**Product brief: hinged clamp for KF40 vacuum joints**

**Who needs it and why**
- Technicians who service pump lines, roughing lines and gauge ports, often in clean rooms. They need a hinged ring clamp that joins two KF40 flanges by hand.

**Goals**
- Made or broken without tools in about half a minute, with nothing loose to drop.
- Closes over a fresh seal without the flanges being squeezed first, and comes off by hand.
- Stays tight beside a running pump.

**Must fit (ISO 2861, KF40)**
- Flanges: rims 55 mm outside (54.86 at least), backs sloped 15°, tubes up to 44.5 mm.
- O-ring: 42 × 5 mm. Stack over both rims: 11.0 mm unsqueezed; 9.9 mm with metal stops touching, 9.6 mm at the thinnest.
- Clamp groove: flanks 15° ± 1°, 9.7 to 10.1 mm wide at diameter 55, root 59 to 60 mm, bore 46.5 to 48.5 mm.

**Loads and environment**
- Joint pressure from 1e-8 mbar to 1.5 bar absolute.
- A strong hand (2 N m, if it is turned) must not leave the clamp bent, cold or at 150 °C.
- −20 to 150 °C, in room air. Wiped with isopropanol. Nothing that can rust or flake.

**Limits**
- Closed and tight, with its handle in any position: 115 × 85 mm across the pipe, 35 mm along it.
- 250 g at most.

**Business**
- 20,000 a year.
- Middle price: buyers pay for a clean, lasting clamp, but compare prices.

---

**What the joint asks for**

The standard fixes the groove, so the clamp is a wedge. With 15° flanks, each millimetre that a half moves inward brings the flanges 2 × tan 15° = 0.54 mm closer. The O-ring's mean circumference is π × 47 = 148 mm. At an estimated 6 N per millimetre it needs about 890 N to bring the metal stops together.

Each half turns about a hinge on one side and is pulled on the other, at about twice the distance of the pipe axis. The force at the ring's middle is therefore twice the pull. With friction of 0.15 on the flanks I count on about 4 N of clamping per newton of pull, so the seal needs some 220 N. The 1.5 bar case pushes the flanges apart with only 0.05 N/mm² × 1,735 mm² = 87 N.

Sealing is easy; the strong hand sets the strength. On an oiled M6 thread 2 N m pulls 2 / (0.185 × 0.006) = 1,800 N. Every piece in the loop has to carry that.

**Closing a gap that varies**

An over-centre lever is the quickest closure, but its stroke is fixed. Between a 9.9 and a 9.6 mm stack each half moves 0.56 mm further in, and its free end moves twice that. The two free ends end up 2.2 mm closer together. A lever set for the thin stack would have to stretch the clamp by 2.2 mm on the nominal one. A screw takes up whatever is there.

So I use an M6 bolt that swings into an open fork, with a wing nut. Its lead angle is atan(1 / (π × 5.35)) = 3.4°, well below the 8.5° friction angle at 0.15, so a steady pull can't turn it back.

On a fresh seal I estimate that the forks start 18 mm apart. From the eye's centre, half the pivot fork (5.75), the gap (18), the catch fork (11.5) and the washer (1) add up to 36.25 mm. The nut's 9.5 mm hub then ends at 45.75 mm and would cover a 45 mm bolt to its end. The bolt is therefore 50 mm long: 4.25 mm stands past the hub, and the last thread is spread to keep the nut on. When tight on a nominal stack, the bolt passes through the 10.5 mm space between the 24 mm wings and its tip stands 3.25 mm past their tops.

**One casting, two hinge pins**

A single hinge pin could join two 8 mm lugs lying side by side in a 16 mm ring. Each lug's centre would be 4 mm off the middle plane, and 1,800 N × 4 mm = 7 N m would twist each half out of plane. A lug between two others avoids that but needs two different castings.

I use a central link on two pins 13.5 mm apart. The pull stays in the middle plane, each half settles on the rims about its own pin, and the same casting turned over makes the other half. Only the drilling differs: the pivot half gets a second hole for the bolt's pin.

**The ring and its lips**

The ring is 68 mm outside with a 59 mm root, so the back wall is 4.5 mm. The groove is 9.8 mm wide at diameter 55. The bore is 48.5 mm, the largest allowed, which leaves each lip 3.25 mm of radial cover on the rim and clears a 44.5 mm tube by 2 mm all round.

The lips are cut back at about 30° toward the split, so that they can swing past the rims.

The lip ends are the awkward place. At 75° from mid-arc, outward travel opens the wedge only a quarter as fast as in the middle, and the ends would catch on the 11.0 mm stack. A second cone of 30°, shifted 2.5 mm toward the split, flares each lip by about 0.8 mm at its end. At the rims' outside diameter the 15° flank still governs out to 75°, so the ring stays backed there.

Die-cast aluminium would be cheaper and lighter. But I expect about 180 MPa in the lips under full hand torque, and such alloys yield at roughly 150 MPa. Stainless steel 304 yields at 205 MPa cold, but at only about 155 MPa at 150 °C. So the halves and rivets are duplex stainless steel 2205, which keeps over 250 MPa there, and the other pieces are 304. All are left bare, so there is no coating to flake.

Milling a half from bar takes about 380 g of steel for some 95 g of part, with an undercut groove besides. At 40,000 halves a year investment casting pays for its wax die. It asks for rounded edges, and for a groove and slots that draw out toward the split. The groove is cast to size and gauged; only the rivet holes are drilled.

**The loop of small pieces**

- **Link:** blanked from 3 mm strip, 11 mm wide, with 5.2 mm holes. Its net section carries 1,800 / (5.8 × 3) = 103 MPa. The holes are pierced small and drilled out, so that they bear over the full thickness.
- **Rivets:** three alike, headed from wire, with 5 mm bodies. Plain rivets would pinch the slots shut as they are set. These have a shoulder that seats inside the upper cheek, so only the thin tail is spread and the joint stays free. Shear is 1,800 / (2 × 19.6) = 46 MPa. Bending at the wider fork slot is the hard case: if the prongs bear about 0.7 mm inside their edges, it is 900 N × 2.5 mm / 12.3 mm³ = 183 MPa. If they bear deeper it is more, so this needs a test.
- **Eye bolt:** headed and thread-rolled. The thread root carries 1,800 / 17.9 = 101 MPa, and about half the torque twists it by 47 MPa: √(101² + 3 × 47²) = 130 MPa together.
- **Wing nut:** investment cast, 30 mm span, then faced, drilled and tapped in one set-up so that its seat is square to the thread.
- **Washer:** bought, 6.4 × 12 × 1 mm. It bridges the 6.6 mm slot and bears on both prongs.

The fork's slot ends 34.5 mm from the pipe axis. This stops the bolt before the wings can touch the ring.

**Putting it together**

The link slides into the pivot half's ear and the first rivet goes in from below. The catch half slides over the link's other end and takes the second rivet. The bolt's eye enters the pivot fork and takes the third. All three heads are underneath, so one orbital riveter spreads all three tails from above. The washer and nut follow, with a drop of PFPE vacuum oil in the thread against galling. With the nut run down, the bolt's last thread is squeezed wider, so that neither can come off.

**Check against the brief**

- **Groove:** missed where the flare makes the lips steeper on purpose. That starts at their inner edge about 20° from mid-arc and widens toward their ends. The rest is met only as drawn: 15°, 9.8 mm wide, root 59 mm, bore 48.5 mm. The root and bore sit at the ends of their ranges, which leaves nothing for casting scatter. Both must move inside by the foundry's tolerance, and every casting is gauged. The flare is outside the 15° ± 1°, but without it the lip ends would catch on a fresh seal; the buyer must accept it before the wax die is cut.
- **Thin stack:** to be tested. The fork gap is 4.5 mm with the ring round and 2.7 mm on a 9.6 mm stack with 54.86 mm rims. Stretch at full torque should leave about 1.9 mm, or 1.2 mm if the groove is also 0.1 mm wide. With a groove at the 10.1 mm limit the forks could meet before full torque, though after the seal has seated, so the gauge must pass no groove wider than 9.9 mm, or the fork gap must grow.
- **Fresh seal without squeezing:** to be tested; the bolt's reach allows it.
- **Pressure range:** to be tested. The seal should seat at about 0.25 N m.
- **No tools:** met for closing, which takes about 0.25 N m of the hand's 2 N m; release depends on the friction, as below.
- **Nothing loose:** not shown yet. The nut stays on the bolt when it swings out, and the spread thread, once made, has to stop it from being run off the end. On a fresh seal the nut still has 50 − 1 − 45.75 = 3.25 mm to spare before that thread. How far to spread it, so that it stops a strong hand, is for a setting trial.
- **Half a minute:** to be tested. Closing over a fresh seal takes about 14 turns.
- **Comes off by hand:** to be tested. At friction of 0.3 a 15° wedge locks itself, and I estimate up to 120 N at the forks to free it. If that is too much, they need a finger grip.
- **Stays tight beside a pump:** to be tested. The lead angle guards against a steady pull, not vibration; if the nut creeps, it needs a locking thread.
- **2 N m, cold:** to be tested. The lips and the fork's rivet carry about 185 MPa, less than half of duplex's yield of about 400 MPa. In 304 that would be 0.9 of the yield, and the lips' very edge and small corners at the fork's root and the hinge window would go above it, with an estimated set of 0.02 mm at the forks. The test must show what set is left.
- **2 N m at 150 °C:** to be tested. The lips and the fork's rivet reach 185 / 250 = 0.74 of the yield that duplex keeps; in 304 they would exceed its 155 MPa. The link and the bolt carry 103 and 130 MPa, at most 130 / 155 = 0.84 of the yield, and can stay 304 if the test bears it out. The lips' very edge and the small corners may still go above yield, so before release a clamp must take 2 N m at that heat unbent. The user should tighten moderately and retighten after baking. Duplex costs more, and its harder rivet tails need a setting trial.
- **Temperature and cleaning:** met for the clamp's steel, which is bare stainless throughout; 2205, the narrower grade, serves from about −40 to 250 °C. The thread's oil is open, as below. The seal sets its own limit.
- **Size:** met. About 102 × 76 mm across the pipe and 30 mm along it, wings and bolt tip included, against 115 × 85 × 35 mm.
- **Mass:** met at about 225 g of the 250 g allowed (28.7 cm³ × 7.8 to 7.9 g/cm³). A back wall of 6 mm would ease the stresses but add some 30 g and break the limit.
- **Price:** not costed. The duplex castings and the riveting need quotes before release.

I also accept a thin washer that the harder forks may mark and a bolt tip that stands past the wings. The 304 nut on a 304 bolt stays open: if wiping or baking takes its oil, it can gall. Repeated closing must show whether the nut needs another alloy. The rivets are permanent, so a worn clamp is replaced whole.

The model that follows shows the bolt's end plain, as it is before its last thread is spread.

design.py (build123d, millimetres) builds the pieces and their assembly, and ends with product, the parts list, where each made piece names the folder of its shop programs. Its other words: bodies: what moves as one, the first standing still; joins: how the copies of a body hold; joints: a tree, each at 0 in the pose drawn; after: joints that move first; holds_by: the pair that keeps a setting, or hand, or load; lifted: off the floor for this move; stops: copies that meet at the end of a range; order: each copy with the way it comes from, and how far; show: about six seconds of the product at work; set: formed after fitting; part_of: the larger machine; yearly: how many are made in a year; spec: the ratings, loads, sizes and flows of such a product.

FILE: design.py
"""KF40 wing nut clamp in stainless steel, with a double-pin hinge."""
from math import cos, radians, sin, sqrt, tan

from build123d import *


# Groove: ISO 2861 KF40 clamp, cast to size
FLANGE_D = 55
GROOVE_W = 9.8  # at the flanges' outside diameter
FLANK_ANGLE = 15
ROOT_D = 59
BORE_D = 48.5  # the standard's largest
ROOT_R = 0.5
LIP_R = 0.4

# A steeper cone, set toward the split, flares the lips toward their ends, so that they pass over the flanges
# before the seal is squeezed. The rims still bear to 75 degrees from mid-arc and back the ring beside its lugs.
FLARE_ANGLE = 30
FLARE_SHIFT = 2.5
FLARE_D = 56.2  # where this cone has the groove's width

# Halves
RING_D = 68
THICK = 16
EDGE_R = 1
RELIEF_Y = 31  # the lips are cut back from here, to swing past the rims
RELIEF_ANGLE = 30
EAR_RELIEF_R = 4
FORK_RELIEF_R = 7
EAR_GAP = 3  # between the ears when the halves are seated on the flanges
EAR_W = 10.5
EAR_Y = 41
NECK_R = 12
EAR_SLOT = 3.8
EAR_SLOT_R = 1
WINDOW_X = 12  # where the link's slot ends in the groove's root
TIE_X, TIE_Y = 1.5, 34  # behind the window a wedge ties the ear's two cheeks together
TIE_R = 1.5
FORK_GAP = 4.5  # between the forks when seated; thin flanges and full torque leave more than 1
FORK_W = 11.5
FORK_Y = 47
FORK_TIP_R = 1.8
FORK_ROOT_R = 1.2
FORK_SLOT = 6.6
FORK_FLOOR_Y = 34.5  # stops the bolt before the wings can touch the ring
FORK_FLOOR_R = 0.6
PRONG_R = 0.4
BOLT_Y = 40

# Shoulder rivets: the shoulder seats inside the upper cheek and keeps the slot open; only the tail is spread
RIVET_D = 5
RIVET_HOLE = 5.1
SHOULDER_L = 13.5
SHOULDER_ANGLE = 118  # the drill's point
TAIL_HOLE = 3.6  # the set tail fills it
SET_HEAD_D = 5.5
SET_HEAD_H = 1.2
HEAD_D = 7.5  # underneath
HEAD_H = 1.5
HEAD_R = 0.6
UNDER_HEAD_R = 0.2
SINK_D = 5.5  # clears the radius under the head
PIVOT_HOLE = 5.2  # link and eye turn on the rivets
LINK_W = 11
LINK_T = 3  # sized for the bolt's pull

# Eye bolt and washer: ISO metric M6
THREAD_D = 6
PITCH = 1
BOLT_L = 50  # from the eye's centre; the last thread is spread once the nut is on
THREAD_L = 42
BLANK_D = THREAD_D - 0.65 * PITCH
TIP_CHAMFER = 0.6
EYE_D = 10
EYE_T = 6
BALL_D = 11.2  # the eye is cut from a flattened ball, which breaks its edges
EYE_NECK_R = 1
EYE_NECK_W = 6.5
EYE_BLEND_R = 3
WASHER_D = 12
WASHER_BORE = 6.4
WASHER_T = 1  # the thin trade size; ISO 7089 has 1.6

# Wing nut
HUB_D = 11.5
HUB_TOP_D = 8.5
HUB_H = 9.5
NUT_H = 24
NUT_SINK_D = 6.4
SPAN = 30
WING_T = 3.8  # over the rim
WING_FOOT = 0.5
WING_ARC_R = 42
WING_GAP = 10.5
WING_CORNER_R = 1.3
NUT_EDGE_R = 0.5
RIM_W = 0.9
FIELD_DEPTH = 0.3
PANEL_INSET = 1.3
PANEL_FROM = 11
PANEL_END_R = 1.8
PANEL_CORNER_R = 1.8
PANEL_DEPTH = 0.4
PANEL_BEVEL = 0.35

LINK_SKEW = 11
CATCH_TURN = 2.9
NUT_TURN = 31

EAR_X, FORK_X = EAR_GAP / 2, FORK_GAP / 2
LINK_PITCH = EAR_GAP + EAR_W
PIN_X = LINK_PITCH / 2
EAR_PIN = (PIN_X, EAR_Y)
BOLT_PIN = (FORK_X + FORK_W / 2, -BOLT_Y)
SHOULDER_SLOPE = tan(radians(90 - SHOULDER_ANGLE / 2))
STEEL = "stainless steel 304"
DUPLEX = "stainless steel 2205"  # for the halves and rivets, which 304 would let bend when hot


def corner(sketch, x, y):
    """The corner of a sketch that lies nearest to a point."""
    return sketch.vertices().sort_by_distance((x, y, 0))[0]


def circle_y(d, x):
    return sqrt((d / 2) ** 2 - x ** 2)


def shoulder(d):
    """The point of the rivet's shoulder at diameter d, from the face under its head."""
    return d / 2, SHOULDER_L + (RIVET_HOLE - d) / 2 * SHOULDER_SLOPE


def wedge(angle, gauge_d):
    """A groove's section from its axis to the root; it has the standard's width at gauge_d."""
    wide, narrow = (GROOVE_W / 2 + (gauge_d - d) / 2 * tan(radians(angle)) for d in (0, ROOT_D))
    return (0, -wide), (ROOT_D / 2, -narrow), (ROOT_D / 2, narrow), (0, wide)


def link_slot():
    """The room for the link in the ear; it opens into the groove as a window."""
    with BuildPart() as slot:
        with BuildSketch() as plan:
            Polygon((-RING_D, 0), (WINDOW_X, 0), (WINDOW_X, circle_y(ROOT_D + 2 * TIE_R, WINDOW_X)), (TIE_X, TIE_Y),
                    (RING_D, TIE_Y), (RING_D, RING_D), (-RING_D, RING_D), align=None)
            fillet(plan.vertices(), TIE_R)
        extrude(amount=EAR_SLOT / 2, both=True)
        fillet(slot.edges().filter_by(Plane.XY), EAR_SLOT_R)
    return slot.part


def half_casting():
    """One casting serves both halves. Pipe axis along z, ear at +y, fork at -y."""
    relief_x = FORK_X + RELIEF_Y * tan(radians(RELIEF_ANGLE))
    with BuildPart() as half:
        with BuildSketch() as outline:
            Circle(RING_D / 2)
            with Locations(EAR_PIN):
                Rectangle(EAR_W, EAR_Y, align=(Align.CENTER, Align.MAX))
                Circle(EAR_W / 2)
            with Locations((FORK_X, -FORK_Y)):
                Rectangle(FORK_W, FORK_Y, align=Align.MIN)
            Circle(BORE_D / 2, mode=Mode.SUBTRACT)
            Polygon((-RING_D, 0), (FORK_X, -RING_D), (FORK_X, -RELIEF_Y), (relief_x, 0), (EAR_X, RELIEF_Y),
                    (EAR_X, RING_D), align=None, mode=Mode.SUBTRACT)
            lip_ends = [v for v in outline.vertices() if v.X < EAR_W and abs(v.Y) < RING_D / 2]
            fillet([v for v in lip_ends if v.Y > 0], EAR_RELIEF_R)
            fillet([corner(outline, v.X, v.Y) for v in lip_ends if v.Y < 0], FORK_RELIEF_R)
            fillet(corner(outline, EAR_X + EAR_W, circle_y(RING_D, EAR_X + EAR_W)), NECK_R)
            fillet(corner(outline, FORK_X + FORK_W, -circle_y(RING_D, FORK_X + FORK_W)), FORK_ROOT_R)
            fillet(outline.vertices().group_by(Axis.Y)[0], FORK_TIP_R)
        extrude(amount=THICK / 2, both=True)
        fillet(half.edges().filter_by(Plane.XY), EDGE_R)

        # Slot for the bolt, between two rounded prongs
        with BuildSketch(Plane.YZ):
            with Locations((-FORK_FLOOR_Y, 0)):
                RectangleRounded(FORK_Y, FORK_SLOT, FORK_FLOOR_R, align=(Align.MAX, Align.CENTER))
        extrude(amount=RING_D / 2, mode=Mode.SUBTRACT)
        fillet(half.edges(Select.NEW), PRONG_R)

        # Groove for the two flange rims, and its flare
        with BuildPart(mode=Mode.SUBTRACT):
            with BuildSketch(Plane.XZ) as groove:
                Polygon(*wedge(FLANK_ANGLE, FLANGE_D), align=None)
                fillet(groove.vertices().group_by(Axis.X)[-1], ROOT_R)
            revolve(axis=Axis.Z)
            with BuildSketch(Plane.XZ.shift_origin((-FLARE_SHIFT, 0, 0))):
                Polygon(*wedge(FLARE_ANGLE, FLARE_D), align=None)
            revolve(axis=Axis((-FLARE_SHIFT, 0, 0), (0, 0, 1)))
        creases = half.edges().filter_by(GeomType.BSPLINE).sort_by(SortBy.LENGTH)[-4:]
        fillet(half.edges(Select.NEW) + creases, LIP_R)
        add(link_slot(), mode=Mode.SUBTRACT)
    return half.part


def drilled_half(up, *pins):
    """Stepped rivet holes; their narrow ends point up (1) or down (-1) the casting's z."""
    with BuildPart() as hole:
        with BuildSketch(Plane.XZ):
            Polygon((0, 0), (SINK_D / 2, 0), (RIVET_HOLE / 2, (SINK_D - RIVET_HOLE) / 2), shoulder(RIVET_HOLE),
                    shoulder(TAIL_HOLE), (TAIL_HOLE / 2, THICK), (0, THICK), align=None)
        revolve(axis=Axis.Z)
    with BuildPart() as half:
        add(half_casting())
        with Locations(*(Plane((x, y, -up * THICK / 2), z_dir=(0, 0, up)) for x, y in pins)):
            add(hole.part, mode=Mode.SUBTRACT)
    return half.part


def make_pivot_half():
    return drilled_half(1, EAR_PIN, BOLT_PIN)


def make_catch_half():
    return drilled_half(-1, EAR_PIN)


def make_link():
    with BuildPart() as link:
        with BuildSketch():
            SlotCenterToCenter(LINK_PITCH, LINK_W)  # round ends
            with GridLocations(LINK_PITCH, 0, 2, 1):
                Circle(PIVOT_HOLE / 2, mode=Mode.SUBTRACT)
        extrude(amount=LINK_T / 2, both=True)
    return link.part


def make_rivet():
    """As set: the head bears on z = 0, the spread tail is on top."""
    with BuildPart() as rivet:
        with BuildSketch(Plane.XZ) as section:
            Polygon((0, 0), (RIVET_D / 2, 0), shoulder(RIVET_D), shoulder(TAIL_HOLE), (TAIL_HOLE / 2, THICK),
                    (0, THICK), align=None)
            Rectangle(HEAD_D / 2, HEAD_H, align=(Align.MIN, Align.MAX))
            with Locations((0, THICK)):
                Rectangle(SET_HEAD_D / 2, SET_HEAD_H, align=Align.MIN)
            fillet([corner(section, HEAD_D / 2, -HEAD_H), corner(section, SET_HEAD_D / 2, THICK + SET_HEAD_H)], HEAD_R)
            fillet(corner(section, RIVET_D / 2, 0), UNDER_HEAD_R)
        revolve(axis=Axis.Z)
    return rivet.part


def make_eye_bolt():
    """A disc eye at the origin, its hole along y, the shank along +z."""
    with BuildPart() as bolt:
        Sphere(BALL_D / 2)
        Cylinder(BLANK_D / 2, BOLT_L - THREAD_L, align=(Align.CENTER, Align.CENTER, Align.MIN))
        fillet(bolt.edges(Select.NEW), EYE_NECK_R)
        with BuildSketch(Plane.XZ) as rim:
            Circle(EYE_D / 2)
            Rectangle(EYE_NECK_W, EYE_D, align=(Align.CENTER, Align.MIN))
            fillet(rim.vertices().group_by(Axis.Y)[-2], EYE_BLEND_R)
        extrude(amount=EYE_T / 2, both=True, mode=Mode.INTERSECT)
        with Locations(Plane.XZ):
            Hole(PIVOT_HOLE / 2)
        with BuildSketch(Plane.XY.offset(BOLT_L)):
            Circle(THREAD_D / 2)
        extrude(amount=-THREAD_L)
        chamfer(bolt.edges().sort_by(Axis.Z)[-1], TIP_CHAMFER)
    return bolt.part


def make_washer():
    with BuildPart() as washer:
        with BuildSketch():
            Circle(WASHER_D / 2)
            Circle(WASHER_BORE / 2, mode=Mode.SUBTRACT)
        extrude(amount=WASHER_T)
    return washer.part


def nut_casting():
    """Seat on z = 0, wings in the xz plane."""
    face = Plane.XZ.offset(WING_T / 2)
    with BuildSketch() as wing:
        with BuildLine():
            foot, tip = (HUB_TOP_D / 2, WING_FOOT), (SPAN / 2, NUT_H)
            Polyline(tip, (WING_GAP / 2, NUT_H), (WING_GAP / 2, HUB_H), (0, HUB_H), (0, WING_FOOT), foot)
            RadiusArc(foot, tip, -WING_ARC_R)
        make_face()
    with BuildSketch() as wings:
        add(wing.sketch)
        fillet([v for v in wings.vertices() if v.X > 0 and v.Y >= HUB_H], WING_CORNER_R)
        mirror(about=Plane.YZ)
    with BuildSketch() as panels:
        offset(wing.sketch, amount=-PANEL_INSET)
        split(bisect_by=Plane.ZX.offset(PANEL_FROM))
        fillet(panels.vertices().group_by(Axis.Y)[-1], PANEL_CORNER_R)
        fillet(panels.vertices().group_by(Axis.Y)[0], PANEL_END_R)
        mirror(about=Plane.YZ)

    with BuildPart() as nut:
        with BuildSketch(Plane.XZ):
            add(wings.sketch)
        extrude(amount=WING_T / 2)
        fillet(nut.edges().group_by(Axis.Y)[0], NUT_EDGE_R)

        # A sunk field inside the rim, and a deeper finger panel in each wing; both keep their cast skin
        with BuildSketch(face):
            offset(wings.sketch, amount=-RIM_W)
        extrude(amount=-FIELD_DEPTH, mode=Mode.SUBTRACT)
        with BuildSketch(face.offset(-FIELD_DEPTH)):
            add(panels.sketch)
        extrude(amount=-PANEL_DEPTH, mode=Mode.SUBTRACT)
        chamfer(nut.edges(Select.LAST).group_by(Axis.Y)[-1], PANEL_BEVEL)
        mirror(about=Plane.XZ)  # the back is like the front

        with BuildSketch(Plane.YZ) as hub:
            Polygon((0, 0), (HUB_D / 2, 0), (HUB_TOP_D / 2, HUB_H), (0, HUB_H), align=None)
            fillet(hub.vertices().sort_by(Axis.X)[-2:], NUT_EDGE_R)
        revolve(axis=Axis.Z)
    return nut.part


def make_wing_nut():
    with BuildPart() as nut:
        add(nut_casting())
        with Locations(Rot(180, 0, 0)):
            CounterSinkHole(THREAD_D / 2, NUT_SINK_D / 2, counter_sink_angle=90)
    return nut.part


# Places: the pivot half lies about the pipe axis, and the rest hangs on its two rivets
RING = Pos(0, 0, HEAD_H + THICK / 2)
PIVOT_EAR = RING * Pos(*EAR_PIN)
LINK = PIVOT_EAR * Rot(0, 0, LINK_SKEW) * Pos(-PIN_X, 0)
CATCH_EAR = Pos((LINK * Pos(-PIN_X, 0)).position)
CATCH = CATCH_EAR * Rot(0, 0, CATCH_TURN) * Pos(PIN_X, -EAR_Y) * Rot(0, 180, 0)
EYE = RING * Pos(*BOLT_PIN)
BOLT_WAY = Vector(-cos(radians(CATCH_TURN)), -sin(radians(CATCH_TURN)), 0)  # square to the catch fork
BOLT = Location(Plane(EYE.position, x_dir=Vector(0, 0, 1).cross(BOLT_WAY), z_dir=BOLT_WAY))
REACH = (CATCH.position - EYE.position).dot(BOLT_WAY) + FORK_X + FORK_W  # from the eye to the washer
WASHER = BOLT * Pos(0, 0, REACH)
NUT = WASHER * Pos(0, 0, WASHER_T) * Rot(0, 0, -NUT_TURN)

if __name__ == "__main__":
    rivet = make_rivet()
    assembly = Compound(children=[
        RING * make_pivot_half(),  # Pivot half-1
        CATCH * make_catch_half(),  # Catch half-1
        LINK * make_link(),  # Link-1
        *[place * Pos(0, 0, -THICK / 2) * rivet for place in (PIVOT_EAR, CATCH_EAR, EYE)],  # Rivet
        BOLT * make_eye_bolt(),  # Eye bolt-1
        WASHER * make_washer(),  # Washer-1
        NUT * make_wing_nut(),  # Wing nut-1
    ])

UP, DOWN, OUTWARD = [0, 0, 1], [0, 0, -1], list(BOLT_WAY)
SEATED = FORK_W / 2 + FORK_GAP + FORK_W - REACH  # nut and washer stand so far back when the ring is round
RELEASE = 7  # the washer clears the prongs
BACK = BOLT_L - PITCH - HUB_H - WASHER_T - REACH  # the bolt's spread last thread stops the nut here
PER_MM = 360 / PITCH
SWUNG_OUT = 110
LOOSENED = {"nut": RELEASE * PER_MM, "washer": RELEASE}
UNLATCHED = {**LOOSENED, "swing": SWUNG_OUT}
SWING_IN, SWING_END = -27.5, 202  # the bolt meets the floor of its fork
LINK_END, OPEN_END = 201.5, 182.5  # the link meets the floors of its slots

product = {
    "name": "KF40 wing nut clamp",
    "yearly": 20000,
    "pieces": {
        "Pivot half": {"folder": "pivot_half", "material": DUPLEX, "finish": "stainless steel"},
        "Catch half": {"folder": "catch_half", "material": DUPLEX, "finish": "stainless steel"},
        "Link": {"folder": "link", "material": STEEL, "finish": "stainless steel"},
        "Rivet": {"folder": "rivet", "material": DUPLEX, "finish": "stainless steel", "set": True},
        "Eye bolt": {"folder": "eye_bolt", "material": STEEL, "finish": "stainless steel", "threads": [
            {"male": True, "d": THREAD_D, "pitch": PITCH, "from": [0, 0, BOLT_L - THREAD_L], "to": [0, 0, BOLT_L]}]},
        "Wing nut": {"folder": "wing_nut", "material": STEEL, "finish": "stainless steel", "threads": [
            {"male": False, "d": THREAD_D, "pitch": PITCH, "from": [0, 0, 0], "to": [0, 0, HUB_H]}]},
        "Washer": {"bought": "flat washer M6, 6.4 x 12 x 1, A2", "material": STEEL, "finish": "stainless steel"},
    },
    "bodies": {
        "pivot half": ["Pivot half-1", "Rivet-1", "Rivet-3"],
        "link": ["Link-1"],
        "catch half": ["Catch half-1", "Rivet-2"],
        "bolt": ["Eye bolt-1"],
        "washer": ["Washer-1"],
        "nut": ["Wing nut-1"],
    },
    "joins": [
        ["Rivet-1", "Pivot half-1", "stake"],
        ["Rivet-2", "Catch half-1", "stake"],
        ["Rivet-3", "Pivot half-1", "stake"],
    ],
    "joints": [
        # The bolt swings out as soon as the nut is loose; the inward end of its range needs the ring open
        {"name": "swing", "type": "hinge", "on": "pivot half", "moves": "bolt", "at": list(EYE.position),
         "axis": UP, "range": [SWING_IN, SWING_END], "after": {**LOOSENED, "link": 90},
         "holds_by": ["Washer-1", "Catch half-1"]},
        {"name": "nut", "type": "screw", "on": "bolt", "moves": "nut", "at": list(NUT.position),
         "axis": OUTWARD, "pitch": PITCH, "range": [0, BACK * PER_MM], "lifted": True},
        {"name": "washer", "type": "slide", "on": "bolt", "moves": "washer", "at": list(WASHER.position),
         "axis": OUTWARD, "range": [0, BACK], "after": {"nut": BACK * PER_MM}, "lifted": True},
        # Both pins are free once unlatched; shut, the bolt and the flanges hold them
        {"name": "link", "type": "hinge", "on": "pivot half", "moves": "link", "at": list(PIVOT_EAR.position),
         "axis": DOWN, "range": [-27.5, LINK_END], "after": {**UNLATCHED, "open": 30}, "holds_by": "hand"},
        {"name": "open", "type": "hinge", "on": "link", "moves": "catch half", "at": list(CATCH_EAR.position),
         "axis": DOWN, "range": [-47, OPEN_END], "after": {**UNLATCHED, "link": 90}, "holds_by": "hand"},
    ],
    "stops": [
        {"joint": "nut", "at": 0, "between": ["Wing nut-1", "Washer-1"]},
        {"joint": "washer", "at": 0, "between": ["Washer-1", "Catch half-1"]},
        {"joint": "swing", "at": SWING_IN, "between": ["Eye bolt-1", "Pivot half-1"]},
        {"joint": "swing", "at": SWING_END, "between": ["Eye bolt-1", "Pivot half-1"]},
        {"joint": "link", "at": LINK_END, "between": ["Link-1", "Pivot half-1"]},
        {"joint": "open", "at": OPEN_END, "between": ["Catch half-1", "Link-1"]},
    ],
    "order": [
        {"put": ["Pivot half-1"]},
        {"put": ["Link-1"], "from": [-1, 0, 0], "travel": 20},
        {"put": ["Rivet-1"], "from": DOWN, "travel": 25},
        {"put": ["Catch half-1"], "from": [-1, 0, 0], "travel": 20},
        {"put": ["Rivet-2"], "from": DOWN, "travel": 25},
        {"put": ["Eye bolt-1"], "from": [0, -1, 0], "travel": 20},
        {"put": ["Rivet-3"], "from": DOWN, "travel": 25},
        {"put": ["Washer-1"], "from": OUTWARD, "travel": 30},
        {"put": ["Wing nut-1"], "from": OUTWARD, "travel": 30},
    ],
    "show": [
        {"move": LOOSENED, "seconds": 1.2},
        {"move": {"swing": SWUNG_OUT}, "seconds": 0.8},
        {"move": {"link": 40, "open": 20}, "seconds": 1},
        {"move": {"link": LINK_SKEW, "open": CATCH_TURN - LINK_SKEW}, "seconds": 1},
        {"move": {"swing": -CATCH_TURN}, "seconds": 0.8},
        {"move": {"nut": SEATED * PER_MM, "washer": SEATED}, "seconds": 1.2},
    ],
    "part_of": "KF40 vacuum line",
    "spec": {
        "mates": [["Pivot half-1", "KF40 clamp", list(RING.position), UP],
                  ["Catch half-1", "KF40 clamp", list(CATCH.position), UP]],
        # Pressures (absolute) and temperatures are those of the joint with an FKM seal; the clamp stays in air
        "mbar": 1e-8, "bar": 1.5, "bake_c": 150, "range_c": [-20, 150], "grams": 225,
        "loads": [{"joint": "nut", "newton_metres": 2}],
    },
}
